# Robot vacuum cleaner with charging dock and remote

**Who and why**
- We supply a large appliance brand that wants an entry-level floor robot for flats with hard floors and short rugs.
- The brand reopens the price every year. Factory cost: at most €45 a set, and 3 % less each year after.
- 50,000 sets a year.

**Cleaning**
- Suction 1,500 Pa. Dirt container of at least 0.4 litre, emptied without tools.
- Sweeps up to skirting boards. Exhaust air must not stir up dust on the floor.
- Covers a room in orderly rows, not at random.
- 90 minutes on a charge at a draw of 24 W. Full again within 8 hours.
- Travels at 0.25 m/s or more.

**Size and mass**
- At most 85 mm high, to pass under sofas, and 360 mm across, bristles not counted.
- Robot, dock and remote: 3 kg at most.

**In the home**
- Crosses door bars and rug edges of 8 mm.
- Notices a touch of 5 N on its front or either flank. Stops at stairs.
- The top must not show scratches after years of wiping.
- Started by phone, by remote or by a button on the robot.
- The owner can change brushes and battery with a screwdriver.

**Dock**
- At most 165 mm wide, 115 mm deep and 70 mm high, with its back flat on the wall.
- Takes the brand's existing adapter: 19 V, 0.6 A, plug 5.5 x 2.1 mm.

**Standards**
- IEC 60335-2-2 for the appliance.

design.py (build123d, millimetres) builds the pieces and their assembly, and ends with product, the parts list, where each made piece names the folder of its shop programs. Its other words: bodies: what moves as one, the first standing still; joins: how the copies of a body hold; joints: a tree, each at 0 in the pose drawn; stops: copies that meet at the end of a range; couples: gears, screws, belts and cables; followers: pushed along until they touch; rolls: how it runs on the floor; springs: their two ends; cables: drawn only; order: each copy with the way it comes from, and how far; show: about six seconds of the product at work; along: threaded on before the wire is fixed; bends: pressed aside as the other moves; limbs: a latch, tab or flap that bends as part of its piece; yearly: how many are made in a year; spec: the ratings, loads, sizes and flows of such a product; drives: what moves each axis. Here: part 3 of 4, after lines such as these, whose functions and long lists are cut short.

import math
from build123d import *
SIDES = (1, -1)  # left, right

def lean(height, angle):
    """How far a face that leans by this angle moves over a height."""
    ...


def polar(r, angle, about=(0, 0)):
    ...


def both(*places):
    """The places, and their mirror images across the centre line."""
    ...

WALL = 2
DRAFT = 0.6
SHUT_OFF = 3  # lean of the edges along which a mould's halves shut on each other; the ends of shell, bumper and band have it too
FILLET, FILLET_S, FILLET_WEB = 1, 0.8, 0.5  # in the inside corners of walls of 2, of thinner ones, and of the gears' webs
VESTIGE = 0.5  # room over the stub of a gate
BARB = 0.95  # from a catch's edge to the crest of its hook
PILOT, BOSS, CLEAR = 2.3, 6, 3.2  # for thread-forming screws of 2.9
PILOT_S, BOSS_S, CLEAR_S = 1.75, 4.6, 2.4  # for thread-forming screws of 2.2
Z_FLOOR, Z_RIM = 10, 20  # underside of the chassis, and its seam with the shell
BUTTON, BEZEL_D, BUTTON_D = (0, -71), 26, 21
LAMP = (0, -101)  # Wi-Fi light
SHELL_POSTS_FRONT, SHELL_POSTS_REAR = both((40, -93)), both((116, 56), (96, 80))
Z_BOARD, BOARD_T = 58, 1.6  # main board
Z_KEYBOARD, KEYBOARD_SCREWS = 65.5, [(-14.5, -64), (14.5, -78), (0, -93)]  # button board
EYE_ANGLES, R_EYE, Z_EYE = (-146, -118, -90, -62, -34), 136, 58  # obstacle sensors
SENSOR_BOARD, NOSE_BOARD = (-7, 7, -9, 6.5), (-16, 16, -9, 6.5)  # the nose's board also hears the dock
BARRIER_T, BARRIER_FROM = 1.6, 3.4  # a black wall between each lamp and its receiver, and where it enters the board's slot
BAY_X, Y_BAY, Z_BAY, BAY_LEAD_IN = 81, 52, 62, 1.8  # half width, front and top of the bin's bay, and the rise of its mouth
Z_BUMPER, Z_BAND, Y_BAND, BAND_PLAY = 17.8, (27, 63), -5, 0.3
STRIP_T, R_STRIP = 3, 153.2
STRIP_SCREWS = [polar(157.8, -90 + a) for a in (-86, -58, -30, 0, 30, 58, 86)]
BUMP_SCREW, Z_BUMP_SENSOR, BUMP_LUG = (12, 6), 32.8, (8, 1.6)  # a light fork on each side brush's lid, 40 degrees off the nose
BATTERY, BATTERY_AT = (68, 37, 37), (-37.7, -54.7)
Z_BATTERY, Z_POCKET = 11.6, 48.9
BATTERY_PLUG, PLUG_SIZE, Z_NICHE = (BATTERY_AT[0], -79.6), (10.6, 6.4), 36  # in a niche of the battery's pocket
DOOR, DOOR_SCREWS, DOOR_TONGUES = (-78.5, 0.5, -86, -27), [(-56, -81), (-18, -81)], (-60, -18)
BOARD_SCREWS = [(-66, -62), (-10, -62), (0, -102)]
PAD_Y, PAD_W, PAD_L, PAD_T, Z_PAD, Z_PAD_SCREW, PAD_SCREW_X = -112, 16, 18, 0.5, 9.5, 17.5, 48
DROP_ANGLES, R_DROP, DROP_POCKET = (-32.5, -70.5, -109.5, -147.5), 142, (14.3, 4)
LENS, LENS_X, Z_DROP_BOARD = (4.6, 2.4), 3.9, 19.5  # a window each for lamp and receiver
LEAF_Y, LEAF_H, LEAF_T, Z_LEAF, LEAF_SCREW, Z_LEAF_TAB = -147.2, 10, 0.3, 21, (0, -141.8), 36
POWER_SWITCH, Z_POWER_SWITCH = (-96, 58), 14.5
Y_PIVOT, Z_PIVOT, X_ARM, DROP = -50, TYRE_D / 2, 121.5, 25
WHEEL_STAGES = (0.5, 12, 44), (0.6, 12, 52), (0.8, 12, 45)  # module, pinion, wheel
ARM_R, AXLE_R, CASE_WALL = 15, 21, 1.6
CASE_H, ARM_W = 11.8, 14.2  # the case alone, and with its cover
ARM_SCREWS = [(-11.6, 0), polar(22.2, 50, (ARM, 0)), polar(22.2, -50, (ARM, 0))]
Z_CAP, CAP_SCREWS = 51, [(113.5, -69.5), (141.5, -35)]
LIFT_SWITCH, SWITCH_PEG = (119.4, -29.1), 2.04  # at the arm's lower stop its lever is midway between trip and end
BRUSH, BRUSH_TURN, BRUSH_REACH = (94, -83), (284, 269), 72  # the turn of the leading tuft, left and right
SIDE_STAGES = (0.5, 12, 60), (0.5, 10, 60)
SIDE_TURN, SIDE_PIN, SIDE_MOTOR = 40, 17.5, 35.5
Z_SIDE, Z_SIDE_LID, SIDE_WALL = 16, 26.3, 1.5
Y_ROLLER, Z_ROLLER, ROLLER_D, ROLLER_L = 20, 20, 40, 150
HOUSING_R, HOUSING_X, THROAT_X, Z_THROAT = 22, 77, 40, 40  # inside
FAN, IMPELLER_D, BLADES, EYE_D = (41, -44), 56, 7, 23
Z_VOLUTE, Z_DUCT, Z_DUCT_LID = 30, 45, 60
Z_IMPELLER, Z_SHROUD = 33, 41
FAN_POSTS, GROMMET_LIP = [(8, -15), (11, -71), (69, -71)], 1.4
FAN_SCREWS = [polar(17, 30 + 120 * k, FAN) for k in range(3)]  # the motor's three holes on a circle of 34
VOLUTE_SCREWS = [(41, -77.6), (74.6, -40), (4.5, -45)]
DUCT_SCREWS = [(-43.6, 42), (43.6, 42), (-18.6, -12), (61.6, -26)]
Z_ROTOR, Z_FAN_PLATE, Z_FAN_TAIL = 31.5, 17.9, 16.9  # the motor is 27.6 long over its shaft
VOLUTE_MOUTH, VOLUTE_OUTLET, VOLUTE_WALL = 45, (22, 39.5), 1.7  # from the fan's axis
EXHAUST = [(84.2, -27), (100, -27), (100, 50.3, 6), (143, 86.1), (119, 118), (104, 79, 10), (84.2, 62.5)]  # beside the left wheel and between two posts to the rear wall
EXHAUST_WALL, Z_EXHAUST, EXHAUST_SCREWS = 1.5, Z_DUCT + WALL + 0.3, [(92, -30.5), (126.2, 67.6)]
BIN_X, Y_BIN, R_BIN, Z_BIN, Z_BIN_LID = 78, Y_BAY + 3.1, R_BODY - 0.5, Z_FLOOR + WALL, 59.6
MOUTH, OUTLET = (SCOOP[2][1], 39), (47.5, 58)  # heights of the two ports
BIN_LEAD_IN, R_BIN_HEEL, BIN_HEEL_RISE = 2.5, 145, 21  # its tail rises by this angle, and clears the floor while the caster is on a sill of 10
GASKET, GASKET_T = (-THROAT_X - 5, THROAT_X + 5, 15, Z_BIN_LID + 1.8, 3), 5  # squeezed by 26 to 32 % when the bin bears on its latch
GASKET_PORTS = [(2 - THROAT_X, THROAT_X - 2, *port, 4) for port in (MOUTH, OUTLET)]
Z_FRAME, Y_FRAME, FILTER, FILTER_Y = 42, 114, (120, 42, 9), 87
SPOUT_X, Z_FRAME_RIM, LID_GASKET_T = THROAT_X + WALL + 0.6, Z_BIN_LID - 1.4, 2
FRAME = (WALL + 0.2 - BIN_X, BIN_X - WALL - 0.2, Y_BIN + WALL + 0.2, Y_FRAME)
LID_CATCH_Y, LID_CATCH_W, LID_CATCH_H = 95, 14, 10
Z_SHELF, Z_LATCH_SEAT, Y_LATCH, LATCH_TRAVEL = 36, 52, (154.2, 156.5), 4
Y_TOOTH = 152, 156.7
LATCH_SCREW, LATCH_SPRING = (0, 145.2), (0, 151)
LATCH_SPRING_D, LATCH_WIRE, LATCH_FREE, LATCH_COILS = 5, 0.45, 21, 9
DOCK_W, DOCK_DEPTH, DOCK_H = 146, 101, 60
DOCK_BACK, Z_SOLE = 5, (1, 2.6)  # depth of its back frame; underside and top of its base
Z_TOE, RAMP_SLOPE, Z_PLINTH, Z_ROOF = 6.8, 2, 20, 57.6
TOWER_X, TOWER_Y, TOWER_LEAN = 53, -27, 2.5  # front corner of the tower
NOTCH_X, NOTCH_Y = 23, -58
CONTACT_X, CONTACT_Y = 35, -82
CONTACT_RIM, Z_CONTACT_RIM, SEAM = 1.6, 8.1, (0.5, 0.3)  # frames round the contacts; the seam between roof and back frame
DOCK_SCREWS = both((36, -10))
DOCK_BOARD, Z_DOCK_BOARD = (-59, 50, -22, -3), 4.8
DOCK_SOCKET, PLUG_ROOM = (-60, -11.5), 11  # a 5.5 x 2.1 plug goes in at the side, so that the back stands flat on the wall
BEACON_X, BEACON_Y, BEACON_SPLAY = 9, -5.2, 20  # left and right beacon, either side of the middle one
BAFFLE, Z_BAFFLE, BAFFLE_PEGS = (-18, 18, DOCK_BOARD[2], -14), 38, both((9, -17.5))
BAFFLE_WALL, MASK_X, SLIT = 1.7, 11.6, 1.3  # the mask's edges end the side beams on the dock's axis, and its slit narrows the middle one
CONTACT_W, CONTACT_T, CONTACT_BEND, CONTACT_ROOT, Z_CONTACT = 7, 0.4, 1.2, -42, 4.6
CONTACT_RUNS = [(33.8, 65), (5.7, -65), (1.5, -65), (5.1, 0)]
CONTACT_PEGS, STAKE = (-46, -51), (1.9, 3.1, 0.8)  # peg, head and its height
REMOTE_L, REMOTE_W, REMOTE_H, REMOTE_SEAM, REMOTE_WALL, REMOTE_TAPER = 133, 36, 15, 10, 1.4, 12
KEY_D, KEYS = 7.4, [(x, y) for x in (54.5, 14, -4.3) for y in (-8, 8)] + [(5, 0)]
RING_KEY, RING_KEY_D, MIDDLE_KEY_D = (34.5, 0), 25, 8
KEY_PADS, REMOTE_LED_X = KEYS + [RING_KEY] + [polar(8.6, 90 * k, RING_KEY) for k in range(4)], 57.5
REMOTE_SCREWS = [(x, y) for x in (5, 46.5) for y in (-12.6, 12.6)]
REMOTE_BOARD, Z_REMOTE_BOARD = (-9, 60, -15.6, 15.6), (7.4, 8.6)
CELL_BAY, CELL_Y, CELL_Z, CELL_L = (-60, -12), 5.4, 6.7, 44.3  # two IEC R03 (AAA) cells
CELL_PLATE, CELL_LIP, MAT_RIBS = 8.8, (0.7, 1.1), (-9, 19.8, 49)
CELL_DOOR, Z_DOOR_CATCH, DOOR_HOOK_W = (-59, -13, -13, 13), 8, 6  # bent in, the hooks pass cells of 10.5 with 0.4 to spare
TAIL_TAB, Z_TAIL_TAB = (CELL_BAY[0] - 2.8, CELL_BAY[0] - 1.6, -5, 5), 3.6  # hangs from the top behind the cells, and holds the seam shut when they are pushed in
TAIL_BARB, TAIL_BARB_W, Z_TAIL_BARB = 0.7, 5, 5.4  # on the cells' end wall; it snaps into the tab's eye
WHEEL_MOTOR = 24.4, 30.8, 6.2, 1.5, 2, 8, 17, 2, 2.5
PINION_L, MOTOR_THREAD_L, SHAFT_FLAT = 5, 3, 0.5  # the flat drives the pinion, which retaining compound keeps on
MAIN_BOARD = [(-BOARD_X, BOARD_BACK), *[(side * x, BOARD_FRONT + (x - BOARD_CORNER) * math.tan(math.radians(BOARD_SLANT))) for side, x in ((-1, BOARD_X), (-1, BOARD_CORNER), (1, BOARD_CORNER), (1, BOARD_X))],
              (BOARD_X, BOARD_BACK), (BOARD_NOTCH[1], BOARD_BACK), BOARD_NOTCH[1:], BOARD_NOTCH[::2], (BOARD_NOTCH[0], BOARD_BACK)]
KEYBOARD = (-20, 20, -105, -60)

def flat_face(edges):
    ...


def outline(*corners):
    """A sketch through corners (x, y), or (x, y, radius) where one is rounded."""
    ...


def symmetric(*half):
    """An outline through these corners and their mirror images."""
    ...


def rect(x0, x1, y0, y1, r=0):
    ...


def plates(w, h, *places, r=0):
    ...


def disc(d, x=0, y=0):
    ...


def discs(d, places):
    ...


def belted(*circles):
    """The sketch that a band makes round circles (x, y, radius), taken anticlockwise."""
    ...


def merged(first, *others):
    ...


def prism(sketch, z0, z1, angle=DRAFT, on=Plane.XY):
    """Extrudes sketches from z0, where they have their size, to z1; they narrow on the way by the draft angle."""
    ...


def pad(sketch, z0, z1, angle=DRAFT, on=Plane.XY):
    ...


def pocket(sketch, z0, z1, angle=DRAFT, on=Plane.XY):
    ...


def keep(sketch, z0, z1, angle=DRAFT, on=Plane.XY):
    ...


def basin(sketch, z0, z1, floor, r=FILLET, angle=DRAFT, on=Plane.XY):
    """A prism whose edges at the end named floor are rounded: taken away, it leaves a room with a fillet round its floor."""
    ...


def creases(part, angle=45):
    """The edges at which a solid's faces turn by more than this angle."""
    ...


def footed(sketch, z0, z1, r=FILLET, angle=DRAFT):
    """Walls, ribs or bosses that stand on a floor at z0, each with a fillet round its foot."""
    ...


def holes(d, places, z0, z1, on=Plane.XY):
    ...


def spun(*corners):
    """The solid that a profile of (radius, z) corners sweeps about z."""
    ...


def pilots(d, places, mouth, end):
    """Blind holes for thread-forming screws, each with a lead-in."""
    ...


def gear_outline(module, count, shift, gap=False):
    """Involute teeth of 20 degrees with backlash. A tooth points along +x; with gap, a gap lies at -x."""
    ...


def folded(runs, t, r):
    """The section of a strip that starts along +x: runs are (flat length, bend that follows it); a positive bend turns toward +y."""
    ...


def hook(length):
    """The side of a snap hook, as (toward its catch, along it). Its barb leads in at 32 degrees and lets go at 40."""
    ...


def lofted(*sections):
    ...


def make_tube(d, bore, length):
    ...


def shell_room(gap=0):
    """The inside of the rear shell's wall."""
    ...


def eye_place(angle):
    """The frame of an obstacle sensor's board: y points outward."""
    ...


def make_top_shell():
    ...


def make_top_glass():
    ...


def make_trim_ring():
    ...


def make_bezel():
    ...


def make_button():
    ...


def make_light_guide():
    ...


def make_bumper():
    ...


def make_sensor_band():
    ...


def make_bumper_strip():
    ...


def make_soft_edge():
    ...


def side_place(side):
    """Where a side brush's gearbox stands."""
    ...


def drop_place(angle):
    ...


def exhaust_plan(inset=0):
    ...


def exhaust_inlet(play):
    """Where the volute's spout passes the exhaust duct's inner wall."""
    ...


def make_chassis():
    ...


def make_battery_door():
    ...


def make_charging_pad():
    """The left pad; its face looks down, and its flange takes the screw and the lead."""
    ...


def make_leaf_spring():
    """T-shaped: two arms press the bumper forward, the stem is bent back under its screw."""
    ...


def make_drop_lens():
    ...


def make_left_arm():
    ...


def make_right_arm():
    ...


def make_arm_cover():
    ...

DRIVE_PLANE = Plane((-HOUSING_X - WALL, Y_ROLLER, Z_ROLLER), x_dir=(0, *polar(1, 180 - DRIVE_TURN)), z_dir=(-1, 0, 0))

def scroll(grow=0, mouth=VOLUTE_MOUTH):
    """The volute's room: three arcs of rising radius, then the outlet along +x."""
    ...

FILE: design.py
def make_volute():
    floor = Z_VOLUTE + 1.5
    with BuildPart() as volute:
        pad(merged(scroll(VOLUTE_WALL), *[belted((*p, 5.5), (*FAN, 20)) for p in FAN_POSTS], *discs(BOSS_S + 0.4, VOLUTE_SCREWS)), Z_VOLUTE, floor, 0)
        pad(scroll(VOLUTE_WALL), floor, Z_DUCT)
        pad(discs(BOSS_S + 0.4, VOLUTE_SCREWS), floor, Z_DUCT)
        add(footed(discs(BOSS + 0.2, FAN_SCREWS), Z_VOLUTE, Z_FAN_PLATE + 1, FILLET_S))
        add(basin(scroll(0, VOLUTE_MOUTH + 7), floor, Z_DUCT, floor, FILLET_S, -DRAFT), mode=Mode.SUBTRACT)
        holes(26, [FAN], Z_VOLUTE, floor)
        holes(6, FAN_POSTS, Z_VOLUTE, floor)
        pilots(PILOT, FAN_SCREWS, Z_FAN_PLATE + 1, Z_VOLUTE)
        pilots(PILOT_S, VOLUTE_SCREWS, Z_DUCT, floor)
    return volute.part


def duct_plan(inset=0, end=Y_BAY):
    x, (fx, fy) = THROAT_X + WALL - inset, FAN
    return outline((x, end), (-x, end), (-x, 18 + 0.4 * inset, 12 - inset), (fx - 12 + 0.5 * inset, fy - 19 + inset, 14 - inset), (fx + 19 - inset, fy - 19 + inset, 17 - inset),
                   (fx + 19 - inset, -8 - 0.3 * inset, 12 - inset), (x, 20 - 0.3 * inset, 10 + inset))


def make_duct():
    """The volute's cover, with the tray that leads the air from the bin to the impeller's eye."""
    floor = Z_DUCT + WALL
    with BuildPart() as duct:
        pad(merged(scroll(VOLUTE_WALL), duct_plan(), *discs(BOSS_S + 0.8, VOLUTE_SCREWS + DUCT_SCREWS)), Z_DUCT, floor, 0)
        pad(duct_plan(), floor, Z_DUCT_LID)
        with BuildPart():  # a fillet where the tray's wall stands on the cover
            add(footed(duct_plan(), floor, Z_DUCT_LID))
            keep(scroll(VOLUTE_WALL - 0.3), floor, floor + WALL, 10)
        pad(discs(BOSS_S + 0.4, DUCT_SCREWS), floor, Z_DUCT_LID)
        add(basin(duct_plan(1.7, Y_BAY + 10), floor, Z_DUCT_LID, floor, FILLET, -DRAFT), mode=Mode.SUBTRACT)
        holes(EYE_D, [FAN], Z_DUCT, floor)
        holes(CLEAR_S, VOLUTE_SCREWS, Z_DUCT, floor)
        pilots(PILOT_S, DUCT_SCREWS, Z_DUCT_LID, floor)
    return duct.part


def make_duct_lid():
    with BuildPart() as lid:
        pad(merged(duct_plan(), *discs(BOSS_S + 0.8, DUCT_SCREWS)), Z_DUCT_LID, Z_DUCT_LID + 1.8, 0)
        pad((duct_plan(2, Y_BAY + 10) - duct_plan(3.1, Y_BAY + 20)) & rect(-100, 100, -100, Y_BAY - 3), Z_DUCT_LID, Z_DUCT_LID - 1.2, 0)
        holes(CLEAR_S, DUCT_SCREWS, Z_DUCT_LID, Z_DUCT_LID + WALL)
    return lid.part


def exhaust_room():
    """The inside of the exhaust duct, and its notch for the volute's spout."""
    x = EXHAUST[0][0]
    with BuildPart() as room:
        add(basin(exhaust_plan(EXHAUST_WALL), Z_RIM, Z_EXHAUST, Z_EXHAUST, FILLET_S))
        add(shell_room(0.2 + EXHAUST_WALL), mode=Mode.INTERSECT)
        with BuildPart():  # the mouth's two lips lean, as the mould's halves shut on each other along them
            pad(exhaust_plan(EXHAUST_WALL + 0.3), Z_RIM, Z_EXHAUST, SHUT_OFF)
            keep(rect(EXHAUST[1][0] + 5, 200, EXHAUST[2][1], 200), Z_RIM, Z_EXHAUST, 0)
        with BuildPart():  # and so does the face of the collar round the notch
            pad(rect(x - 4, x + 4, *exhaust_inlet(0.3)), Z_EXHAUST, Z_RIM, -DRAFT)
            keep(rect(x - EXHAUST_WALL, 200, -100, 100), Z_RIM, Z_EXHAUST, SHUT_OFF)
    return room.solids()


def make_exhaust_duct():
    """A hood on the chassis' floor that leads the blower's air to the grille in the rear wall."""
    with BuildPart() as hood:
        pad(exhaust_plan(), Z_RIM, Z_EXHAUST + EXHAUST_WALL)
        pad(rect(EXHAUST[0][0] - EXHAUST_WALL, EXHAUST[0][0] + 3, *exhaust_inlet(3)), Z_RIM, Z_EXHAUST + EXHAUST_WALL, SHUT_OFF)  # collar
        pad(discs(9, EXHAUST_SCREWS), Z_RIM, Z_RIM + 1.6, 0)
        add(shell_room(0.2), mode=Mode.INTERSECT)
        add(exhaust_room(), mode=Mode.SUBTRACT)
        holes(CLEAR_S, EXHAUST_SCREWS, Z_RIM, Z_RIM + 1.6)
    return hood.part


def make_impeller_bush():
    """Seats on the rotor; its waist and its knurl lock it in the hub. The knurl is left off"""
    with BuildPart() as bush:
        add(spun(*[(r, Z_ROTOR + z) for r, z in ((1.494, 0), (2.5, 0), (2.5, 3), (2.1, 3), (2.1, 4.4), (2.5, 4.4), (2.5, 6), (1.494, 6))]))
    return bush.part


def impeller_body():
    """Its blades curve backward; it turns clockwise, seen from above."""
    back = Z_IMPELLER + 1.4
    line = [(EYE_D / 2, 0), (20, 42), (IMPELLER_D / 2 - 0.9, 68)]
    inner, outer = [polar(r, a) for r, a in line], [polar(r + 0.6, a - math.degrees(1.5 / r)) for r, a in line]
    blade = flat_face([Edge.make_three_point_arc(*inner), Edge.make_line(inner[2], outer[2]), Edge.make_three_point_arc(*outer[::-1]), Edge.make_line(outer[0], inner[0])])
    with BuildPart() as impeller:
        add(spun((1.7, Z_IMPELLER), (IMPELLER_D / 2, Z_IMPELLER), (IMPELLER_D / 2, back), (5.6, back), (4, back + 1.6), (3.9, Z_ROTOR + 7), (1.7, Z_ROTOR + 7)))
        add(footed([Rot(0, 0, 360 / BLADES * k) * blade for k in range(BLADES)], back, Z_SHROUD, FILLET_S, 1))
        keep(disc(IMPELLER_D), Z_IMPELLER, Z_SHROUD, 0)
    return impeller.part


def make_impeller():
    with BuildPart() as impeller:
        add(impeller_body())
        add(make_impeller_bush(), mode=Mode.SUBTRACT)
    return impeller.part


def make_shroud():
    r = EYE_D / 2
    with BuildPart() as shroud:
        add(spun((r + 0.6, Z_SHROUD), (IMPELLER_D / 2 + 0.1, Z_SHROUD), (IMPELLER_D / 2 + 0.1, Z_SHROUD - 0.8), (IMPELLER_D / 2 + 1.1, Z_SHROUD - 0.8), (IMPELLER_D / 2 + 1.1, Z_SHROUD + 1.2),
                 (r + 1.9, Z_SHROUD + 1.2), (r + 1.2, Z_DUCT - 0.8), (r, Z_DUCT - 0.8)))
    return shroud.part


def bin_plan(inset=0):
    return disc(2 * (R_BIN - inset)) & rect(inset - BIN_X, BIN_X - inset, Y_BIN + inset, 200, 3.5 - inset / 2)


def bin_bevels(lift=0):
    """What comes off the bin's underside: a lead-in of 30 degrees along its front, and its rising tail."""
    z, y, run = Z_BIN - 2 + lift, Y_BIN + 0.5, 1 / math.tan(math.radians(30))
    heel = R_BIN_HEEL - 2 / math.tan(math.radians(BIN_HEEL_RISE))
    front = outline((y + (BIN_LEAD_IN + 2) * run, z), (y - run, z), (y - run, z + BIN_LEAD_IN + 3))
    return prism(front, -BAY_X, BAY_X, 0, Plane.YZ) + [spun((heel, z), (heel + 30, z), (heel + 30, z + 30 * math.tan(math.radians(BIN_HEEL_RISE))))]


def bin_room():
    with BuildPart() as room:
        pad(bin_plan(WALL), Z_BIN_LID, Z_BIN + WALL)
        add(bin_bevels(WALL + 0.2), mode=Mode.SUBTRACT)
    return room.part.solid()


def bin_mouth():
    return prism(rect(-THROAT_X + 2, THROAT_X - 2, *MOUTH, 6), -Y_BIN - 6, -Y_BIN + 40, -1, Plane.XZ)


def bin_notches():
    """The notch for the filter frame's spout in the front wall, and the latch's window in the rear wall."""
    x, window = SPOUT_X + 0.1 - lean(Z_FRAME_RIM - Z_DUCT + 0.2, SHUT_OFF), symmetric((10.3, Z_FRAME), (10.3 + lean(Z_BIN_LID - Z_FRAME, SHUT_OFF), Z_BIN_LID))
    return prism(rect(-x, x, Y_BIN - 30, Y_BIN + 4), Z_DUCT - 0.2, Z_BIN_LID, -SHUT_OFF) + prism(window, -Y_LATCH[0], -200, 0, Plane.XZ)


def make_bin():
    floor = Z_BIN + WALL
    with BuildPart() as dust_room:
        add(bin_room())
        pocket(rect(-22, 22, 138, 200, 3), Z_BIN, Z_BIN_LID)
        fillet(creases(dust_room.part, 10) - creases(dust_room.part), 3 * FILLET)
        fillet(creases(dust_room.part).filter_by_position(Axis.Z, Z_BIN, Z_BIN_LID - 1), FILLET)
    with BuildPart() as latch_room:
        add(bin_room())
        keep(rect(-19.6, 19.6, 140.4, 200, 1.5), Z_BIN_LID, Z_SHELF)
        fillet(creases(latch_room.part).filter_by_position(Axis.Z, Z_BIN, Z_BIN_LID - 1), FILLET)
    with BuildPart() as tub:
        pad(bin_plan(), Z_BIN_LID, Z_BIN)
        pad(plates(2.4, LID_CATCH_W + 4, *both((BIN_X - 0.25, LID_CATCH_Y))), Z_BIN_LID, Z_BIN_LID - LID_CATCH_H)  # the lid's hooks snap under these
        add([dust_room.part, latch_room.part, *bin_mouth(), *bin_notches(), *bin_bevels()], mode=Mode.SUBTRACT)
        add(basin(rect(-20, 20, 140, 200, 1.5), Z_BIN, Z_SHELF - WALL, Z_SHELF - WALL), mode=Mode.SUBTRACT)  # finger grip
        pad(plates(5, 1.7, *both((BIN_X - 4.1, 64), (BIN_X - 4.1, 106))), floor, Z_FRAME)  # carry the filter frame
        pad(plates(4, 2, *both((BIN_X - 3.4, Y_FRAME + 1))), floor, Z_FRAME + 6)
        pad(plates(9.4, 2.6, *both((15.6, Y_LATCH[0] - 1.35))) + plates(1.8, 4, *both((15, Y_LATCH[0] + 1))), Z_SHELF, Z_BIN_LID - 2)  # guide the latch
        pad(disc(BOSS_S + 0.3, *LATCH_SCREW), Z_SHELF, Z_LATCH_SEAT + WALL)
        pad(disc(3.6, *LATCH_SPRING), Z_SHELF, Z_SHELF + 8, 2)
        pilots(PILOT_S, [LATCH_SCREW], Z_LATCH_SEAT + WALL, Z_SHELF)
    return tub.part


def lid_windows(wide=2):
    """Let the mould's steel down to the hooks."""
    return plates(wide, LID_CATCH_W, *both((BIN_X - 0.9 + wide / 2, LID_CATCH_Y)))


def make_bin_lid():
    x = BIN_X + 1.1
    with BuildPart() as lid:
        pad(merged(bin_plan(), *plates(6, LID_CATCH_W + 8, *both((BIN_X - 0.3, LID_CATCH_Y)))), Z_BIN_LID, Z_BIN_LID + WALL, 0)
        pad(plates(20, 1.3, *both((45, Y_FRAME + 0.95))) + plates(30, 1.3, (0, 137.1)), Z_BIN_LID, Z_BIN_LID - 3, 0)
        pad(plates(8, 1.4, *both(*[(FILTER[0] / 2 - 3, FILTER_Y + y) for y in (-14, 14)])), Z_BIN_LID, Z_FRAME + 2 + FILTER[2])  # hold the filter down against the suction
        for side in SIDES:
            with BuildPart():
                pad(outline(*[(side * (x - out), Z_BIN_LID - z) for out, z in hook(LID_CATCH_H)]), -LID_CATCH_Y - LID_CATCH_W, -LID_CATCH_Y + LID_CATCH_W, 0, Plane.XZ)
                keep(plates(200, LID_CATCH_W, (0, LID_CATCH_Y)), Z_BIN_LID, Z_BIN_LID - LID_CATCH_H - 4, SHUT_OFF)
        pocket(lid_windows() + [rect(-8.3, 8.3, Y_TOOTH[0] - 0.3, Y_TOOTH[1] + 0.3)], Z_BIN_LID, Z_BIN_LID + WALL, 0)
        pocket(outline((Y_BIN, Z_BIN_LID + WALL - 0.6), (Y_BIN + 1.1, Z_BIN_LID + WALL), (Y_BIN, Z_BIN_LID + WALL)), -BAY_X, BAY_X, 0, Plane.YZ)  # lead-in
    return lid.part


def frame_outlet():
    return prism(rect(-THROAT_X, THROAT_X, Y_BIN - 30, Y_BIN + 6), Z_DUCT + WALL, Z_FRAME_RIM, -SHUT_OFF)


def make_filter_frame():
    """The clean chamber: its rim seals on the lid's gasket, its spout on the port gasket."""
    (w, d, _), (x0, x1, y0, y1), floor = FILTER, FRAME, Z_FRAME + 1.6
    with BuildPart() as frame:
        pad(rect(*FRAME, 2.5), Z_FRAME_RIM, Z_FRAME)
        with BuildPart():  # the spout's sides lean like the notch in which it lies
            pad(rect(-BIN_X, BIN_X, Y_BIN + 0.05, y0 + 1), Z_FRAME_RIM, Z_DUCT)
            keep(rect(-SPOUT_X, SPOUT_X, 0, y1), Z_FRAME_RIM, Z_DUCT, SHUT_OFF)
        add(basin(rect(x0 + 1.5, x1 - 1.5, y0 + 1.5, y1 - 1.5, 1.2), Z_FRAME_RIM, floor, floor, FILLET_S), mode=Mode.SUBTRACT)
        add(footed(plates(w + 2.6, d + 2.6, (0, FILTER_Y)), floor, floor + 3, FILLET_S, 0))
        pocket(plates(w, d, (0, FILTER_Y)), floor, floor + 3, 0)
        pocket(plates(w / 2 - 4, d / 2 - 4, *both(*[(w / 4 - 1, FILTER_Y + s * (d / 4 - 1)) for s in SIDES]), r=1), Z_FRAME, floor, 0)
        add(frame_outlet(), mode=Mode.SUBTRACT)
    return frame.part


def make_bin_latch():
    (front, back), (foot, heel) = Y_LATCH, Y_TOOTH
    with BuildPart() as latch:
        pad(outline((-13.8, Z_FRAME + 1), (13.8, Z_FRAME + 1), (13.8, Z_BIN_LID - 0.3), (-13.8, Z_BIN_LID - 0.3)), -back, -front, 0, Plane.XZ)
        pad(outline((foot, Z_BIN_LID - 1), (heel, Z_BIN_LID - 1), (heel, Z_BAY + 3), (heel - 0.6, Z_BAY + 3), (foot, Z_BAY - 0.6)), -8, 8, 0, Plane.YZ)  # leads in at 41 degrees
        pad(rect(-10, 10, Z_FRAME + LATCH_TRAVEL, Z_FRAME + LATCH_TRAVEL + 2.6, 1), -back, -back - 2.8, 0, Plane.XZ)  # the thumb presses here
        seat = outline((-4.4, Z_LATCH_SEAT - 3), (-2.9, Z_LATCH_SEAT - 3), (-2.9, Z_LATCH_SEAT), (2.9, Z_LATCH_SEAT), (2.9, Z_LATCH_SEAT - 3), (4.4, Z_LATCH_SEAT - 3),
                       (4.4, Z_LATCH_SEAT + WALL), (-4.4, Z_LATCH_SEAT + WALL))
        pad(seat, -front, -LATCH_SCREW[1] - 2.7, DRAFT, Plane.XZ)
    return latch.part


def make_latch_spring():
    return make_tube(LATCH_SPRING_D, LATCH_SPRING_D - 2 * LATCH_WIRE, Z_LATCH_SEAT - Z_SHELF)


LID_GASKET_EDGE = [(SPOUT_X, Y_BIN + 0.1), (SPOUT_X, FRAME[2]), (FRAME[1], FRAME[2], 2.5), (FRAME[1], FRAME[3], 2.5)]
LID_GASKET_EDGE += [(-c[0], *c[1:]) for c in LID_GASKET_EDGE[::-1]]
LID_GASKET_WINDOW = FRAME[0] + 5, FRAME[1] - 5, FRAME[2] + 5, FRAME[3] - 5, 2


def make_lid_gasket():
    with BuildPart() as gasket:
        pad(outline(*LID_GASKET_EDGE), 0, LID_GASKET_T, 0)
        pocket(rect(*LID_GASKET_WINDOW), 0, LID_GASKET_T, 0)
    return gasket.part


def make_port_gasket():
    with BuildPart() as gasket:
        pad(rect(*GASKET), 0, GASKET_T, 0)
        pocket([rect(*port) for port in GASKET_PORTS], 0, GASKET_T, 0)
    return gasket.part


def dock_plan(inset=0, back=0):
    """The ramp's outline: two toes either side of the caster's notch."""
    half = [(DOCK_W / 2 - inset, -back), (DOCK_W / 2 - 1.5 - inset, -45, 120), (59 - inset, inset - DOCK_DEPTH, 20 - inset), (NOTCH_X + 4 + inset, inset - DOCK_DEPTH, 10 - inset),
            (NOTCH_X + inset, NOTCH_Y + inset, 22 + inset)]
    return symmetric(*half)


def tower_plan(inset=0, back=0, flank=0):
    """The tower's outline: a trapezoid with round front corners."""
    half = [(DOCK_W / 2 - 2 - flank, -back), (DOCK_W / 2 - 2.1 - flank, -DOCK_BACK - 1), (TOWER_X - 0.5 * inset, TOWER_Y + inset, 9 - inset)]
    return symmetric(*half)


def on_ramp(face, below=0):
    """Lays an outline on the ramp's slope."""
    return Pos(0, -DOCK_DEPTH, Z_TOE - below) * Rot(RAMP_SLOPE, 0, 0) * Pos(0, DOCK_DEPTH) * face


def tower_opening():
    """Where the window sits, between plinth and roof."""
    x = DOCK_W / 2 - 3
    return basin(rect(-x, x, Z_PLINTH, Z_ROOF), 2.4, 60, 2.4, FILLET, -DRAFT, Plane.XZ)


def socket_notch():
    x, y = DOCK_SOCKET
    return prism(rect(-100, x + 3, y - PLUG_ROOM / 2, y + PLUG_ROOM / 2), Z_PLINTH - WALL, 0, -SHUT_OFF)


def contact_windows():
    return plates(CONTACT_W + 1, 12, *both((CONTACT_X, CONTACT_Y)), r=0.6)

def make_dock_cover():
    low, deck, (x, y) = Z_SOLE[0], Z_PLINTH - WALL, DOCK_SOCKET
    with BuildPart() as room:
        add(lofted(Pos(0, 0, 0) * dock_plan(1.8, 2), on_ramp(dock_plan(2.2, 2.1), 3.6), on_ramp(dock_plan(6.2, 2.2), 1.8)))
        fillet([edge for edge in creases(room.part) if edge.bounding_box().min.Z > low and edge.center().Y < -DOCK_BACK], FILLET)
        add(lofted(Pos(0, 0, 4) * tower_plan(-3.6, 2.25, 2.8), Pos(0, 0, 10.5) * tower_plan(0.4, 2.3, 3), Pos(0, 0, deck) * tower_plan(1.6, 2.4, 3.2)))
        fillet(room.edges().group_by(Axis.Z)[-1], FILLET)
        pocket(rect(-100, x + 0.5, y - PLUG_ROOM / 2 - WALL, y + PLUG_ROOM / 2 + WALL), deck, Z_SOLE[1] + 0.1)  # leaves the cheeks of the plug's recess
    with BuildPart() as cover:
        add(lofted(Pos(0, 0, low) * dock_plan(0, 1), on_ramp(dock_plan(0.3, 1.2), 3.4), on_ramp(dock_plan(2, 1.4), 1.3), on_ramp(dock_plan(6, 1.6))))
        add(lofted(Pos(0, 0, 6) * tower_plan(-5, 1.5, 0.5), Pos(0, 0, 11.5) * tower_plan(-1.8, 1.7, 0.7), Pos(0, 0, Z_PLINTH) * tower_plan(-0.6, 1.9, 0.9)))
        fillet([edge for edge in cover.edges(Select.NEW) if edge.center().Y < -DOCK_BACK], FILLET)
        pad(rect(-DOCK_W / 2 - 0.2, DOCK_W / 2 + 0.2, -DOCK_BACK - 0.4, 0, 1.2), low, DOCK_H)
        pad(tower_plan(0.6, 2, 1.2), Z_ROOF - 1, DOCK_H, 12)
        pad(plates(CONTACT_W + 1 + 2 * CONTACT_RIM, 12 + 2 * CONTACT_RIM, *both((CONTACT_X, CONTACT_Y)), r=1.6), Z_TOE - 1.3, Z_CONTACT_RIM, 8)
        pocket(rect(-DOCK_W, DOCK_W, -DOCK_BACK - SEAM[0], -DOCK_BACK), DOCK_H, DOCK_H - SEAM[1], 10)
        add(room.part, mode=Mode.SUBTRACT)
        add(tower_opening() + socket_notch(), mode=Mode.SUBTRACT)
        pad(discs(BOSS_S + 0.4, DOCK_SCREWS), deck, Z_DOCK_BOARD + BOARD_T)
        pad(plates(CONTACT_W + 1, 1.6, *both((CONTACT_X, CONTACT_PEGS[1] - 2.5))), 7.2, Z_CONTACT + CONTACT_T, 0)  # prop the ramp on the base
        pocket(contact_windows(), 3, 12, 0)
        pocket(rect(-MASK_X - 3, MASK_X + 3, BAFFLE[2] - 0.4, BEACON_Y + 1.6, 1), deck, Z_PLINTH + 1, 0)  # the beacons and their baffle stand up through it
        pilots(PILOT_S, DOCK_SCREWS, Z_DOCK_BOARD + BOARD_T, deck)
    return cover.part


def window_room():
    return prism(tower_plan(2, -2, 4.2), Z_PLINTH - 1, Z_ROOF + 1, TOWER_LEAN)


def make_dock_window():
    with BuildPart() as window:
        pad(tower_plan(0, 1, 1.2), Z_PLINTH - 1, Z_ROOF + 1, TOWER_LEAN)
        add(window_room(), mode=Mode.SUBTRACT)
        add(tower_opening(), mode=Mode.INTERSECT)
        keep(rect(-100, 100, -100, -DOCK_BACK - 1.2), Z_PLINTH - 1, Z_ROOF + 1)
    return window.part


def make_dock_base(staked=True):
    """Its pegs are hot-staked over the contacts."""
    (low, high), leaf = Z_SOLE, Z_CONTACT + CONTACT_T
    pegs, (peg, head, rise) = both(*[(CONTACT_X, y) for y in CONTACT_PEGS]), STAKE
    with BuildPart() as base:
        pad(dock_plan(2.4, 2.4), low, high, 0)
        pad(discs(7.6, DOCK_SCREWS), high, Z_DOCK_BOARD, 0)
        pad(plates(CONTACT_W, 13, *both((CONTACT_X, CONTACT_ROOT - 6.5))), high, Z_CONTACT, 0)
        pad(discs(peg, pegs), Z_CONTACT, leaf, 0)
        pad(discs(head if staked else peg, pegs), leaf, leaf + rise * (1 if staked else (head / peg) ** 2), 0)
        holes(4.8, DOCK_SCREWS, low, Z_DOCK_BOARD - 1.5)
        holes(CLEAR_S, DOCK_SCREWS, low, Z_DOCK_BOARD)
    return base.part


def make_dock_baffle():
    """Gives each beacon a cell of its own, and so the robot a left field, a right field and a centre line. Its shoulders lie under the cover's deck."""
    foot, (x0, x1, front, back) = Z_DOCK_BOARD + BOARD_T, BAFFLE
    face, root, tail, near, far = front + 0.3, front + 0.3 + BAFFLE_WALL, BEACON_Y + 1.2, (BEACON_X - BAFFLE_WALL) / 2, (BEACON_X + BAFFLE_WALL) / 2
    tee = [(SLIT / 2, face), (MASK_X, face), (MASK_X, root), (far, root, FILLET_S), (far, tail), (near, tail), (near, root, FILLET_S), (SLIT / 2, root)]  # a mask, and the wall between two cells
    with BuildPart() as baffle:
        pad(rect(x0, x1, front, back, 1), foot, foot + 1.5, 0)
        pad([outline(*[(side * c[0], *c[1:]) for c in tee]) for side in SIDES], foot, Z_BAFFLE)
        pad(plates(2.4, 5, *both((x1 - 1.5, (front + back) / 2))), foot, Z_PLINTH - WALL - 0.05)
        pad(discs(2, BAFFLE_PEGS), foot, foot - 2.4, 0)
    return baffle.part


def make_dock_contact():
    """A leaf along x, with a hump at its free end."""
    with BuildPart() as contact:
        pad(folded(CONTACT_RUNS, CONTACT_T, CONTACT_BEND), -CONTACT_W / 2, CONTACT_W / 2, 0, Plane.XZ)
        holes(2, [(CONTACT_ROOT - y, 0) for y in CONTACT_PEGS], 0, CONTACT_T)
    return contact.part


def remote_plan(inset=0, r=1.6):
    return plates(REMOTE_L - 2 * inset, REMOTE_W - 2 * inset, (0, 0), r=r)[0]


def tail_eye():
    half = TAIL_BARB_W / 2 + 0.2
    return prism(rect(-half, half, Z_TAIL_BARB - 0.1, Z_TAIL_BARB + 2.4), TAIL_TAB[1] + 0.5, TAIL_TAB[1] - 30, -DRAFT, Plane.YZ)


def make_remote_top():
    under = REMOTE_H - REMOTE_WALL
    with BuildPart() as top:
        pad(remote_plan(), REMOTE_SEAM, REMOTE_H)
        chamfer(top.faces().sort_by(Axis.Z)[-1].edges(), 0.3)
        add(basin(remote_plan(REMOTE_WALL, 1), REMOTE_SEAM, under, under, FILLET_S), mode=Mode.SUBTRACT)
        pad(discs(BOSS_S, REMOTE_SCREWS), under, Z_REMOTE_BOARD[1])
        pad(plates(1.2, 23, (-50, 0), (-22, 0)), under, CELL_Z + 5.3, 0)  # keep the cells down
        pad(plates(1.3, 3, *[(x, s * (CELL_Y + 6.8)) for x in (-50, -22) for s in SIDES]), under, CELL_Z - 1)  # and clear of the door's hooks
        pad(plates(1.2, 6, *[(x, 0) for x in MAT_RIBS]), under, Z_REMOTE_BOARD[1] + 1)  # keep the keypad down
        pad(plates(1.2, 18, *[(x, 0) for x in CELL_BAY]), under, CELL_Z + CELL_PLATE / 2 + 0.1, 0)  # keep the contacts down
        pad(rect(*TAIL_TAB), under, Z_TAIL_TAB)
        add(tail_eye(), mode=Mode.SUBTRACT)
        holes(KEY_D + 0.4, KEYS, under, REMOTE_H)
        holes(RING_KEY_D + 0.4, [RING_KEY], under, REMOTE_H)
        pilots(PILOT_S, REMOTE_SCREWS, Z_REMOTE_BOARD[1], under)
    return top.part


def remote_eye():
    return prism(rect(REMOTE_L / 2 - 6, REMOTE_L / 2 + 30, -2.5, 2.5), 3.4, REMOTE_SEAM, -SHUT_OFF)


def tail_window():
    """Lets the mould's steel up to the barb, and a blade to the tab."""
    half = TAIL_BARB_W / 2 + 0.5
    return prism(rect(TAIL_TAB[0] - 0.1, TAIL_TAB[1] + 0.5, -half, half), 0, Z_TAIL_BARB, SHUT_OFF)


def make_remote_bottom():
    (x0, x1, y0, y1), (lap, lip) = CELL_DOOR, CELL_LIP
    outside = lofted(Pos(0, 0, REMOTE_SEAM) * remote_plan(), Pos(0, 0, REMOTE_SEAM - 1.2) * remote_plan(0.05), remote_plan(REMOTE_SEAM * math.tan(math.radians(REMOTE_TAPER))))
    with BuildPart() as bottom:
        add(outside)
        with BuildPart(mode=Mode.SUBTRACT) as room:
            add(lofted(Pos(0, 0, REMOTE_SEAM) * remote_plan(REMOTE_WALL, 0.9), Pos(0, 0, REMOTE_WALL) * remote_plan(REMOTE_WALL + 1.8, 0.9)))
            fillet(room.edges().group_by(Axis.Z)[0], FILLET_S)
        pad(plates(6.6, 6.6, *[(x, y * 0.99) for x, y in REMOTE_SCREWS], r=3), 1, Z_REMOTE_BOARD[0])
        for x, way, slots in ((CELL_BAY[0], 1, [(0, 2 * CELL_Y + CELL_PLATE)]), (CELL_BAY[1], -1, [(s * CELL_Y, CELL_PLATE) for s in SIDES])):
            with BuildPart():  # each contact slides down a slot, behind two lips
                pad(rect(x - way * 1.5, x + way * (0.5 + lip), -11.4, 11.4), REMOTE_WALL, REMOTE_SEAM + 1)
                for y, w in slots:
                    pocket(plates(0.5, w + 0.1, (x + way * 0.25, y)) + plates(3, w - 2 * lap, (x + way * 1.7, y)), CELL_Z - CELL_PLATE / 2, REMOTE_SEAM + 1, -DRAFT)
                    pocket(plates(2, w - 2 * lap, (x + way * 2, y)), REMOTE_WALL, CELL_Z, 0)
                pocket(plates(6, 2, *[(CELL_BAY[1], s * CELL_Y) for s in SIDES]), CELL_Z - CELL_PLATE / 2, REMOTE_SEAM + 1, -DRAFT)  # for the two wires
        root, crest = TAIL_TAB[1] + 0.3, TAIL_TAB[1] - TAIL_BARB
        barb = outline((root, Z_TAIL_BARB), (crest, Z_TAIL_BARB), (crest, Z_TAIL_BARB + 0.5), (root, Z_TAIL_BARB + 0.5 + lean(root - crest, 60)))  # leads in at 30 degrees
        pad(barb, -TAIL_BARB_W / 2, TAIL_BARB_W / 2, 0, Plane.XZ)
        add(tail_window(), mode=Mode.SUBTRACT)
        with BuildPart():  # the door's hooks catch on these ribs
            pad(plates(1.3, 4, *[((x0 + x1) / 2 + x, s * (y1 + 2)) for x in (-1.8, 1.8) for s in SIDES]), REMOTE_WALL, Z_DOOR_CATCH)
            add(outside, mode=Mode.INTERSECT)
        pocket(merged(rect(*CELL_DOOR, 1), *plates(2 * VESTIGE, 3, (x0, 0))), 0, REMOTE_WALL, 0)  # relieved for the stub of the door's gate
        pad([rect(x0 - 1.2, x0 + 1, -3, 3), rect(x1 - 1, x1 + 1.2, -3, 3)], REMOTE_WALL, REMOTE_WALL + 0.9, 0)  # the door seats on these
        add(remote_eye(), mode=Mode.SUBTRACT)
        pocket(discs(4.7, REMOTE_SCREWS), 0, Z_REMOTE_BOARD[0] - 1.4)
        holes(CLEAR_S, REMOTE_SCREWS, 0, Z_REMOTE_BOARD[0])
    return bottom.part


def make_cell_door():
    x0, x1, y0, y1 = CELL_DOOR
    edge, middle = y1 - 0.15, (x0 + x1) / 2
    barb = [(edge - 0.08, REMOTE_WALL), (edge - 1.15, REMOTE_WALL), (edge - 1.05, Z_DOOR_CATCH + 2.5), (edge - 0.1, Z_DOOR_CATCH + 2.5), (edge + 0.7, Z_DOOR_CATCH + 1.2), (edge + 0.7, Z_DOOR_CATCH + BARB),
            (edge, Z_DOOR_CATCH - 0.2)]
    with BuildPart() as door:
        pad(rect(x0 + 0.15, x1 - 0.15, -edge, edge, 1), 0, REMOTE_WALL, 0)
        with BuildPart():
            pad([outline(*[(s * y, z) for y, z in barb]) for s in SIDES], x0, x1, 0, Plane.YZ)
            keep(plates(DOOR_HOOK_W, 40, (middle, 0)), REMOTE_WALL, REMOTE_H)
        pocket(rect(x1 - 1.6, x1 + 1, 4, 10, 0.6), 0, REMOTE_WALL, 0)  # for a fingernail
    return door.part


def make_keypad():
    """Each key stands on a thin web that folds, and brings its pill down on a comb of the board. The pills' carbon print is left off"""
    low, mat, top = Z_REMOTE_BOARD[1], Z_REMOTE_BOARD[1] + 1, REMOTE_H + 0.9
    ceiling, r, m = mat + 0.8, RING_KEY_D / 2, MIDDLE_KEY_D / 2

    def room(radius):
        return spun((0, low), (radius + 0.5, low), (radius + 0.45, mat - 0.15), (radius - 0.6, ceiling), (0, ceiling))

    key = spun((0, mat), (KEY_D / 2 + 1.1, mat), (KEY_D / 2, mat + 1), (KEY_D / 2, top, 0.6), (0, top))
    ring = spun((0, mat), (r + 1.1, mat), (r, mat + 1), (r, top, 0.6), (m + 1, top - 0.3), (m + 1, ceiling + 0.6), (m, ceiling + 0.6), (m, top, 0.6), (0, top))
    with BuildPart() as keypad:
        pad(rect(REMOTE_BOARD[0] - 0.8, *REMOTE_BOARD[1:], 1), low, mat, 0)
        add([Pos(x, y) * key for x, y in KEYS] + [Pos(*RING_KEY) * ring])
        add([Pos(x, y) * room(KEY_D / 2) for x, y in KEYS] + [Pos(*RING_KEY) * room(r)], mode=Mode.SUBTRACT)
        pad(discs(4, [place for place in KEY_PADS if place != RING_KEY]), ceiling, low + 0.7, 0)
        pad(disc(4, *RING_KEY), ceiling, low + 0.4, 0)  # lands before the ring's four
        holes(BOSS_S + 0.3, REMOTE_SCREWS, low, mat)
        holes(6, [(REMOTE_LED_X, 0)], low, mat)  # clears the lamp's leads
    return keypad.part


def make_main_board():
    with BuildPart() as board:
        pad(outline(*[(*corner, 1.5) for corner in MAIN_BOARD]), 0, BOARD_T, 0)
        holes(CLEAR_S, BOARD_SCREWS, 0, BOARD_T)
        holes(CLEAR, SHELL_POSTS_FRONT, 0, BOARD_T)
    return board.part


def make_board(size, t, screws, pegs=(), slotted=False):
    """A sensor's board is slotted between its lamp and its receiver."""
    with BuildPart() as board:
        pad(rect(*size, 1), 0, t, 0)
        holes(CLEAR_S, screws, 0, t)
        if pegs:
            holes(2.1, pegs, 0, t)
        if slotted:
            pocket(belted((0, BARRIER_FROM - 0.1, BARRIER_T / 2), (0, size[3] + 1, BARRIER_T / 2)), 0, t, 0)
    return board.part


def make_button_board():
    return make_board(KEYBOARD, 1.2, KEYBOARD_SCREWS)


def make_sensor_board():
    return make_board(SENSOR_BOARD, 1, [(0, 0)], slotted=True)


def make_nose_board():
    return make_board(NOSE_BOARD, 1, [(0, 0)], slotted=True)


def make_dock_board():
    return make_board(DOCK_BOARD, BOARD_T, DOCK_SCREWS, BAFFLE_PEGS)


def make_remote_board():
    return make_board(REMOTE_BOARD, Z_REMOTE_BOARD[1] - Z_REMOTE_BOARD[0], REMOTE_SCREWS)


def make_motor(d, length, boss_d, boss_h, shaft_d, shaft_l, screws, thread, tabs, encoder=False):
    """A brushed motor's can: its face is z = 0 and its screws lie along y."""
    r, bore = d / 2, shaft_d / 2 + 0.02
    with BuildPart() as motor:
        add(spun((0, -3), (bore, -3), (bore, boss_h), (boss_d / 2, boss_h), (boss_d / 2, 0), (r, 0, 0.8), (r, 3 - length), (r - 0.4, 3 - length), (r - 0.4, -length), (3, -length),
                 (3, -length - 1.5), (0, -length - 1.5)))
        pad(plates(0.5, 2.4, *both((r * 0.7, 0))), -length, -length - tabs, 0)  # terminals
        if encoder:  # Hall board with its socket, and the magnet disc
            pad(disc(d - 1), -length - 1.5, -length - 2.7, 0)
            pad([disc(12), rect(-5, 5, 7, 10.4)], -length - 2.7, -length - 6, 0)
        holes(thread, [(0, screws / 2), (0, -screws / 2)], 0, -MOTOR_THREAD_L)
    return motor.part


def make_motor_shaft(d, length, boss_d, boss_h, shaft_d, shaft_l, *mounting):
    with BuildPart() as shaft:
        add(make_pin(shaft_d, shaft_l + 2.9, -2.9))
        pocket(rect(shaft_d / 2 - SHAFT_FLAT, 2, -2, 2), boss_h + 0.2, shaft_l, 0)
    return shaft.part


def make_pinion(stage, shaft_d):
    with BuildPart() as pinion:
        pad(gear_outline(*stage[:2], 0.3), 0, PINION_L, 0)
        pocket(disc(shaft_d + 0.04) & rect(-2, shaft_d / 2 - SHAFT_FLAT + 0.02, -2, 2), 0, PINION_L, 0)
    return pinion.part


def make_fan_stator():
    """Mounting plate, driver board and bearing tube of the fan's motor. The tube is open behind, where the shaft's tail stands on the anvil while the impeller is pressed on."""
    with BuildPart() as stator:
        pad(merged(disc(30), *[belted((x - FAN[0], y - FAN[1], 4), (0, 0, 9)) for x, y in FAN_SCREWS]), Z_FAN_PLATE, Z_FAN_PLATE + 1, 0)
        pad(rect(-21, 21, -20, 20, 6), Z_FAN_PLATE + 1, Z_FAN_PLATE + 2.2, 0)
        holes(7.4, [(x - FAN[0], y - FAN[1]) for x, y in FAN_SCREWS], Z_FAN_PLATE + 1, Z_FAN_PLATE + 3)
        pad(disc(8), Z_FAN_PLATE + 2.2, Z_ROTOR - 1.2, 0)
        pad(disc(19), Z_ROTOR - 8, Z_ROTOR - 3, 0)
        pad(rect(-19, -13, -14, -2), Z_FAN_PLATE + 1, Z_FAN_PLATE - 4, 0)  # JST PH socket, four pins
        holes(3.5, [(x - FAN[0], y - FAN[1]) for x, y in FAN_SCREWS], Z_FAN_PLATE, Z_FAN_PLATE + 1)
        pad(disc(8), Z_FAN_PLATE, Z_FAN_TAIL + 0.4, 0)
        holes(3.04, [(0, 0)], Z_FAN_TAIL, Z_ROTOR)
    return stator.part


def make_fan_rotor():
    with BuildPart() as rotor:
        add(spun((0, Z_FAN_TAIL), (1.5, Z_FAN_TAIL), (1.5, Z_ROTOR - 1), (9.9, Z_ROTOR - 1), (9.9, Z_ROTOR - 8.9), (11.9, Z_ROTOR - 8.9), (11.9, Z_ROTOR, 1), (1.5, Z_ROTOR),
                 (1.5, Z_ROTOR + 12.7), (1.2, Z_ROTOR + 13), (0, Z_ROTOR + 13)))
    return rotor.part


def make_battery():
    w, d, h = BATTERY
    with BuildPart() as pack:
        pad(plates(d, h, (0, h / 2), r=9), -w / 2, w / 2, 0, Plane.YZ)
    return pack.part


def make_battery_plug():
    """A JST SM connector of three poles: its flange seats under z = 0, its wings lock in a panel of 2. Socket and plug are drawn mated, as one"""
    w, d = PLUG_SIZE
    with BuildPart() as plug:
        pad(plates(w, d, (0, 0)), -13, 7, 0)
        pad(plates(w + 2.4, d, (0, 0)), -1.2, 0, 0)
        pad([outline((s * (w / 2 - 0.05), WALL + 0.05), (s * (w / 2 + 0.7), WALL + 0.05), (s * (w / 2 - 0.05), 6.5)) for s in SIDES], -1.5, 1.5, 0, Plane.XZ)
    return plug.part


def make_tapping_screw(d, length):
    head, high = {2.2: (4.2, 1.8), 2.9: (5.5, 2.4)}[d]
    return make_screw(head, high, (d / 2, 0), (d / 2, 0.8 * d - length), (0.1 * d, -length), (0, -length))


def make_machine_screw(d, length):
    return make_screw(2 * d, 0.8 * d, (d / 2, 0), (d / 2, 0.25 - length), (d / 2 - 0.25, -length), (0, -length))


def make_screw(head, high, *shank):
    with BuildPart() as screw:
        add(spun((0, high), (0.32 * head, high), (head / 2, 0.55 * high), (head / 2, 0), *shank))
        pocket(merged(*plates(0.5 * head, 0.12 * head, (0, 0)), *plates(0.12 * head, 0.5 * head, (0, 0))), high, 0.5 * high, 0)
    return screw.part


def make_pin(d, length, z=0):
    r = d / 2
    with BuildPart() as pin:
        add(spun((0, z), (r - 0.2, z), (r, z + 0.2), (r, z + length - 0.2), (r - 0.2, z + length), (0, z + length)))
    return pin.part


def make_roller_pin():
    with BuildPart() as pin:
        add(make_pin(3, 16.5))
        add(make_pin(5, 1, 16))
    return pin.part


def make_e_clip():
    with BuildPart() as clip:
        pad(disc(7) - disc(3.2) - outline((0, 1.3), (0, -1.3), (4, -1.9), (4, 1.9)), 0, 0.6, 0)
    return clip.part


def make_grommet():
    with BuildPart() as grommet:
        add(spun((2, -GROMMET_LIP), (4.5, -GROMMET_LIP, 0.5), (4.5, 0), (3, 0), (3, 1.5), (4.5, 1.5), (4.5, 1.5 + GROMMET_LIP, 0.5), (2, 1.5 + GROMMET_LIP)))
    return grommet.part


SWITCH_HINGE, SWITCH_LIFT, SWITCH_T = (-5.4, 5.3), 12.5, 5.8


def make_switch_case():
    """Subminiature microswitch 13 x 6: it lies on z = 0, with its lever at +y."""
    with BuildPart() as case:
        pad(rect(-6.4, 6.4, -1.5, 5, 0.4), 0, SWITCH_T, 0)
        pad(plates(0.5, 3.5, (-5.08, -3.25), (0, -3.25), (5.08, -3.25)), 2.3, 3.5, 0)
        holes(2, both((3.25, 0)), 0, SWITCH_T)
        holes(1.3, [SWITCH_HINGE], 1.2, SWITCH_T - 1.2)
    return case.part


def make_switch_lever():
    with BuildPart() as lever:
        pad([Pos(*SWITCH_HINGE) * Rot(0, 0, SWITCH_LIFT) * f for f in merged(disc(1.2), rect(0, 10.8, -0.15, 0.15))], 1.3, SWITCH_T - 1.3, 0)
    return lever.part


FORK_SOCKET = 0, 7.6, 4.6


def make_light_fork():
    """Slotted photointerrupter: its screw hole is the origin, and its beam crosses the slot at y = 17.7."""
    (w, t), (_, y, z) = BUMP_LUG, FORK_SOCKET
    with BuildPart() as fork:
        pad(rect(-8.85, 8.85, 10.2, 20.2) - rect(-4, 4, 12.7, 21), 0, 6, 0)
        pad(rect(-w / 2, w / 2, -3.5, 10.5, 1), 0, t, 0)
        pad(plates(5, 2.9, (0, y)), t, z, 0)  # JST SH socket, three pins
        holes(CLEAR_S, [(0, 0)], 0, t)
    return fork.part


def make_tact_body():
    with BuildPart() as body:
        pad(plates(6, 6, (0, 0)), 0, 3.5, 0)
        pad(plates(9, 0.7, (0, 2.25), (0, -2.25)), 0, 0.3, 0)
        holes(3.7, [(0, 0)], 2.2, 3.5)
    return body.part


def make_tact_plunger():
    return make_pin(3.5, 1.6, 2.7)


def make_rocker_housing():
    """15 x 10.5 rocker switch: its rim seats on z = 0."""
    with BuildPart() as housing:
        pad(plates(15, 10.5, (0, 0), r=1), 0, 1.5, 0)
        pad(plates(13.2, 8.2, (0, 0)), 0, -10.5, 0)
        pad([outline((s * 6.55, -0.8), (s * 7.3, -2.4), (s * 6.55, -6.8)) for s in SIDES], -1.9, 1.9, 0, Plane.XZ)  # snap wedges
        pad(plates(0.8, 2.8, (0, 0), (5, 0)), -10.5, -16.5, 0)
        pocket(plates(11.2, 6.8, (0, 0)), 1.5, -4, 0)
        holes(1.3, [(0, 0.75)], -3.85, 3.85, Plane.XZ)
    return housing.part


def make_rocker():
    with BuildPart() as rocker:
        pad(Pos(0, 0.75) * Rot(0, 0, 11) * (disc(10.9) & outline((0, 1.05), (6, 2.2), (6, -2), (-6, -2), (-6, 2.2))), -3.25, 3.25, 0, Plane.XZ)
        pad(disc(1.2, 0, 0.75), -3.8, 3.8, 0, Plane.XZ)
    return rocker.part


def make_mesh():
    with BuildPart() as mesh:
        pad(plates(FILTER[0] - 0.2, FILTER[1] - 0.2, (0, 0)), 0, 0.3, 0)
    return mesh.part


def make_filter():
    """Its foam edge, 0.5 proud all round, is drawn as the frame squeezes it"""
    w, d, h = FILTER
    pleats = 24
    ridge = [(-w / 2 + 1 + (w - 2) * k / (2 * pleats), 0.2 + (h - 1.4) * (k % 2)) for k in range(2 * pleats + 1)]
    with BuildPart() as cassette:
        pad(plates(w + 0.06, d + 0.06, (0, 0))[0] - plates(w - 2.4, d - 2.4, (0, 0))[0], 0, h, 0)
        pad(outline(*ridge, *[(x, z + 1) for x, z in ridge[::-1]]), 1 - d / 2, d / 2 - 1, 0, Plane.XZ)
    return cassette.part


def make_cell():
    with BuildPart() as cell:
        add(spun((0, 0), (4.75, 0), (5.15, 0.5), (5.15, 42.6), (4.75, 43.1), (1.85, 43.1), (1.85, CELL_L), (0, CELL_L)))
    return cell.part


def make_cell_contact(*ends):
    """A contact plate for AAA cells: at each end (y, length), a pip or a conical spring. The spring is drawn solid, as the cell presses it"""
    with BuildPart() as contact:
        pad(plates(CELL_PLATE, CELL_PLATE + ends[0][0] - ends[-1][0], (0, 0), r=1), 0, 0.4, 0)
        add([Pos(0, y) * spun((0, 0.4), (min(1.4 + h, 3.6), 0.4), (1.6, h), (0, h)) for y, h in ends])
    return contact.part


def make_foot():
    with BuildPart() as foot:
        add(spun((0, 0), (4.6, 0), (5, Z_SOLE[0]), (0, Z_SOLE[0])))
    return foot.part


FLIP = Rot(180, 0, 0)
ARMS = [Plane((side * X_ARM, Y_PIVOT, Z_PIVOT), x_dir=(0, 1, 0), z_dir=(side, 0, 0)).location for side in SIDES]
GEARBOXES = [side_place(side) for side in SIDES]
BRUSHES = [Location((side * BRUSH[0], BRUSH[1], 0), (0, 0, turn)) for side, turn in zip(SIDES, BRUSH_TURN)]
DRIVE = DRIVE_PLANE.location
ROLLER = Plane((0, Y_ROLLER, Z_ROLLER), x_dir=DRIVE_PLANE.x_dir, z_dir=DRIVE_PLANE.z_dir).location
EYES = [eye_place(angle) * Pos(0, 0, Z_EYE) * Rot(0, 180, 0) for angle in EYE_ANGLES]
DROPS = [drop_place(angle) * Plane((0, DROP_POCKET[1] / 2, Z_DROP_BOARD), x_dir=(-1, 0, 0), z_dir=(0, -1, 0)).location for angle in DROP_ANGLES]
ROCKER = Pos(*POWER_SWITCH, Z_POWER_SWITCH) * Rot(0, 0, 90) * FLIP
TACT = Pos(*BUTTON, Z_KEYBOARD + 1.2)
SWITCHES = [Pos(*LIFT_SWITCH, Z_CAP + WALL + SWITCH_T) * FLIP, Pos(-LIFT_SWITCH[0], LIFT_SWITCH[1], Z_CAP + WALL) * Rot(0, 0, 180)]  # their levers forward, and the levers' tips outward
FORKS = [box * Location((BUMP_SCREW[0], side * BUMP_SCREW[1], Z_BUMP_SENSOR), (0, 0, 90 - side * 90)) for box, side in zip(GEARBOXES, SIDES)]


def down(places, z, on=Location()):
    """Screws that are driven along -z."""
    return [on * Pos(x, y, z) for x, y in places]


def up(places, z, on=Location()):
    return [on * Pos(x, y, z) * FLIP for x, y in places]


def each(places, piece):
    return [place * piece for place in places]


def on_all(frames, *places):
    return [frame * place for frame in frames for place in places]


if __name__ == "__main__":
    small, long_small, screw, long_screw = (make_tapping_screw(*size) for size in ((2.2, 6.5), (2.2, 9.5), (2.9, 9.5), (2.9, 13)))
    m2, washer, gear_pin = make_machine_screw(2, 4), make_tube(9, 3.2, 0.8), make_pin(2, 14)
    pinion, sensor_board = make_pinion(WHEEL_STAGES[0], WHEEL_MOTOR[4]), make_sensor_board()
    grommet_top, lid_top = Z_VOLUTE + 1.5 + GROMMET_LIP - 0.2, Z_SIDE_LID + SIDE_WALL
    spring_room, side_ratio = CELL_BAY[1] - CELL_BAY[0] - CELL_L - 1, SIDE_STAGES[1][2] / SIDE_STAGES[1][1]
    assembly = Compound(children=[
        Location() * make_chassis(),  # Chassis-1
        Location() * make_top_shell(),  # Top shell-1
        Location() * make_top_glass(),  # Top glass-1
        Location() * make_trim_ring(),  # Trim ring-1
        Pos(*BUTTON) * make_bezel(),  # Bezel-1
        Pos(*BUTTON) * make_button(),  # Button-1
        Pos(*LAMP) * make_light_guide(),  # Light guide-1
        Pos(0, 0, Z_KEYBOARD) * make_button_board(),  # Button board-1
        TACT * make_tact_body(),  # Start switch-1
        TACT * make_tact_plunger(),  # Start plunger-1
        *each(up(KEYBOARD_SCREWS, Z_KEYBOARD), small),  # Button board screw
        *each(up(SHELL_POSTS_FRONT + SHELL_POSTS_REAR, Z_BOARD - WALL), long_screw),  # Shell screw
        Location() * make_bumper(),  # Bumper-1
        Location() * make_sensor_band(),  # Sensor band-1
        Location() * make_bumper_strip(),  # Bumper strip-1
        Location() * make_soft_edge(),  # Soft edge-1
        *each(up(STRIP_SCREWS, Z_BUMPER - STRIP_T), long_small),  # Strip screw
        Location() * make_leaf_spring(),  # Leaf spring-1
        Pos(*LEAF_SCREW, Z_LEAF_TAB + LEAF_T) * screw,  # Leaf screw-1
        *each(SWITCHES, make_switch_case()),  # Microswitch
        *each(SWITCHES, make_switch_lever()),  # Switch lever
        *each(FORKS, make_light_fork()),  # Bump sensor
        *each(on_all(FORKS, Pos(0, 0, BUMP_LUG[1])), small),  # Bump sensor screw
        *each(EYES[:2] + EYES[3:] + DROPS, sensor_board),  # Sensor board
        EYES[2] * make_nose_board(),  # Nose board-1
        *each(on_all(EYES, Pos(0, 0, 1)), small),  # Sensor screw
        *each([drop_place(angle) * Rot(0, 0, 90 - side * 90) * Pos(LENS_X, 0) for angle in DROP_ANGLES for side in SIDES], make_drop_lens()),  # Drop lens
        Pos(0, 0, Z_BOARD) * make_main_board(),  # Main board-1
        *each(down(BOARD_SCREWS, Z_BOARD + BOARD_T), small),  # Board screw
        Pos(*BATTERY_AT, Z_BATTERY) * make_battery(),  # Battery-1
        Pos(*BATTERY_PLUG, Z_NICHE) * make_battery_plug(),  # Battery plug-1
        Location() * make_battery_door(),  # Battery door-1
        *each(up(DOOR_SCREWS, Z_BATTERY + WALL - 1.5), small),  # Door screw
        *each([Location((side * CONTACT_X, PAD_Y, Z_PAD), (0, 0, 90 - side * 90)) for side in SIDES], make_charging_pad()),  # Charging pad
        *each(down(both((PAD_SCREW_X, PAD_Y)), Z_PAD_SCREW + PAD_T), small),  # Pad screw
        ROCKER * make_rocker_housing(),  # Power switch-1
        ROCKER * make_rocker(),  # Rocker-1
        ARMS[0] * make_left_arm(),  # Left arm-1
        ARMS[1] * make_right_arm(),  # Right arm-1
        *each(ARMS, make_arm_cover()),  # Arm cover
        *each([p for arm in ARMS for p in down(ARM_SCREWS, ARM_W, arm)], long_small),  # Arm screw
        *each([ARMS[0], ARMS[1] * Rot(0, 0, 180)], make_motor(*WHEEL_MOTOR, encoder=True)),  # Wheel motor
        *each(ARMS, make_motor_shaft(*WHEEL_MOTOR)),  # Wheel motor shaft
        *each([p for arm in ARMS for p in down([(0, 8.5), (0, -8.5)], CASE_WALL, arm)], m2),  # Wheel motor screw
        *each(on_all(ARMS, Pos(0, 0, 1.8)) + on_all(GEARBOXES, Pos(SIDE_MOTOR, 0, lid_top - 1.8) * Rot(0, 180, 0)), pinion),  # Pinion
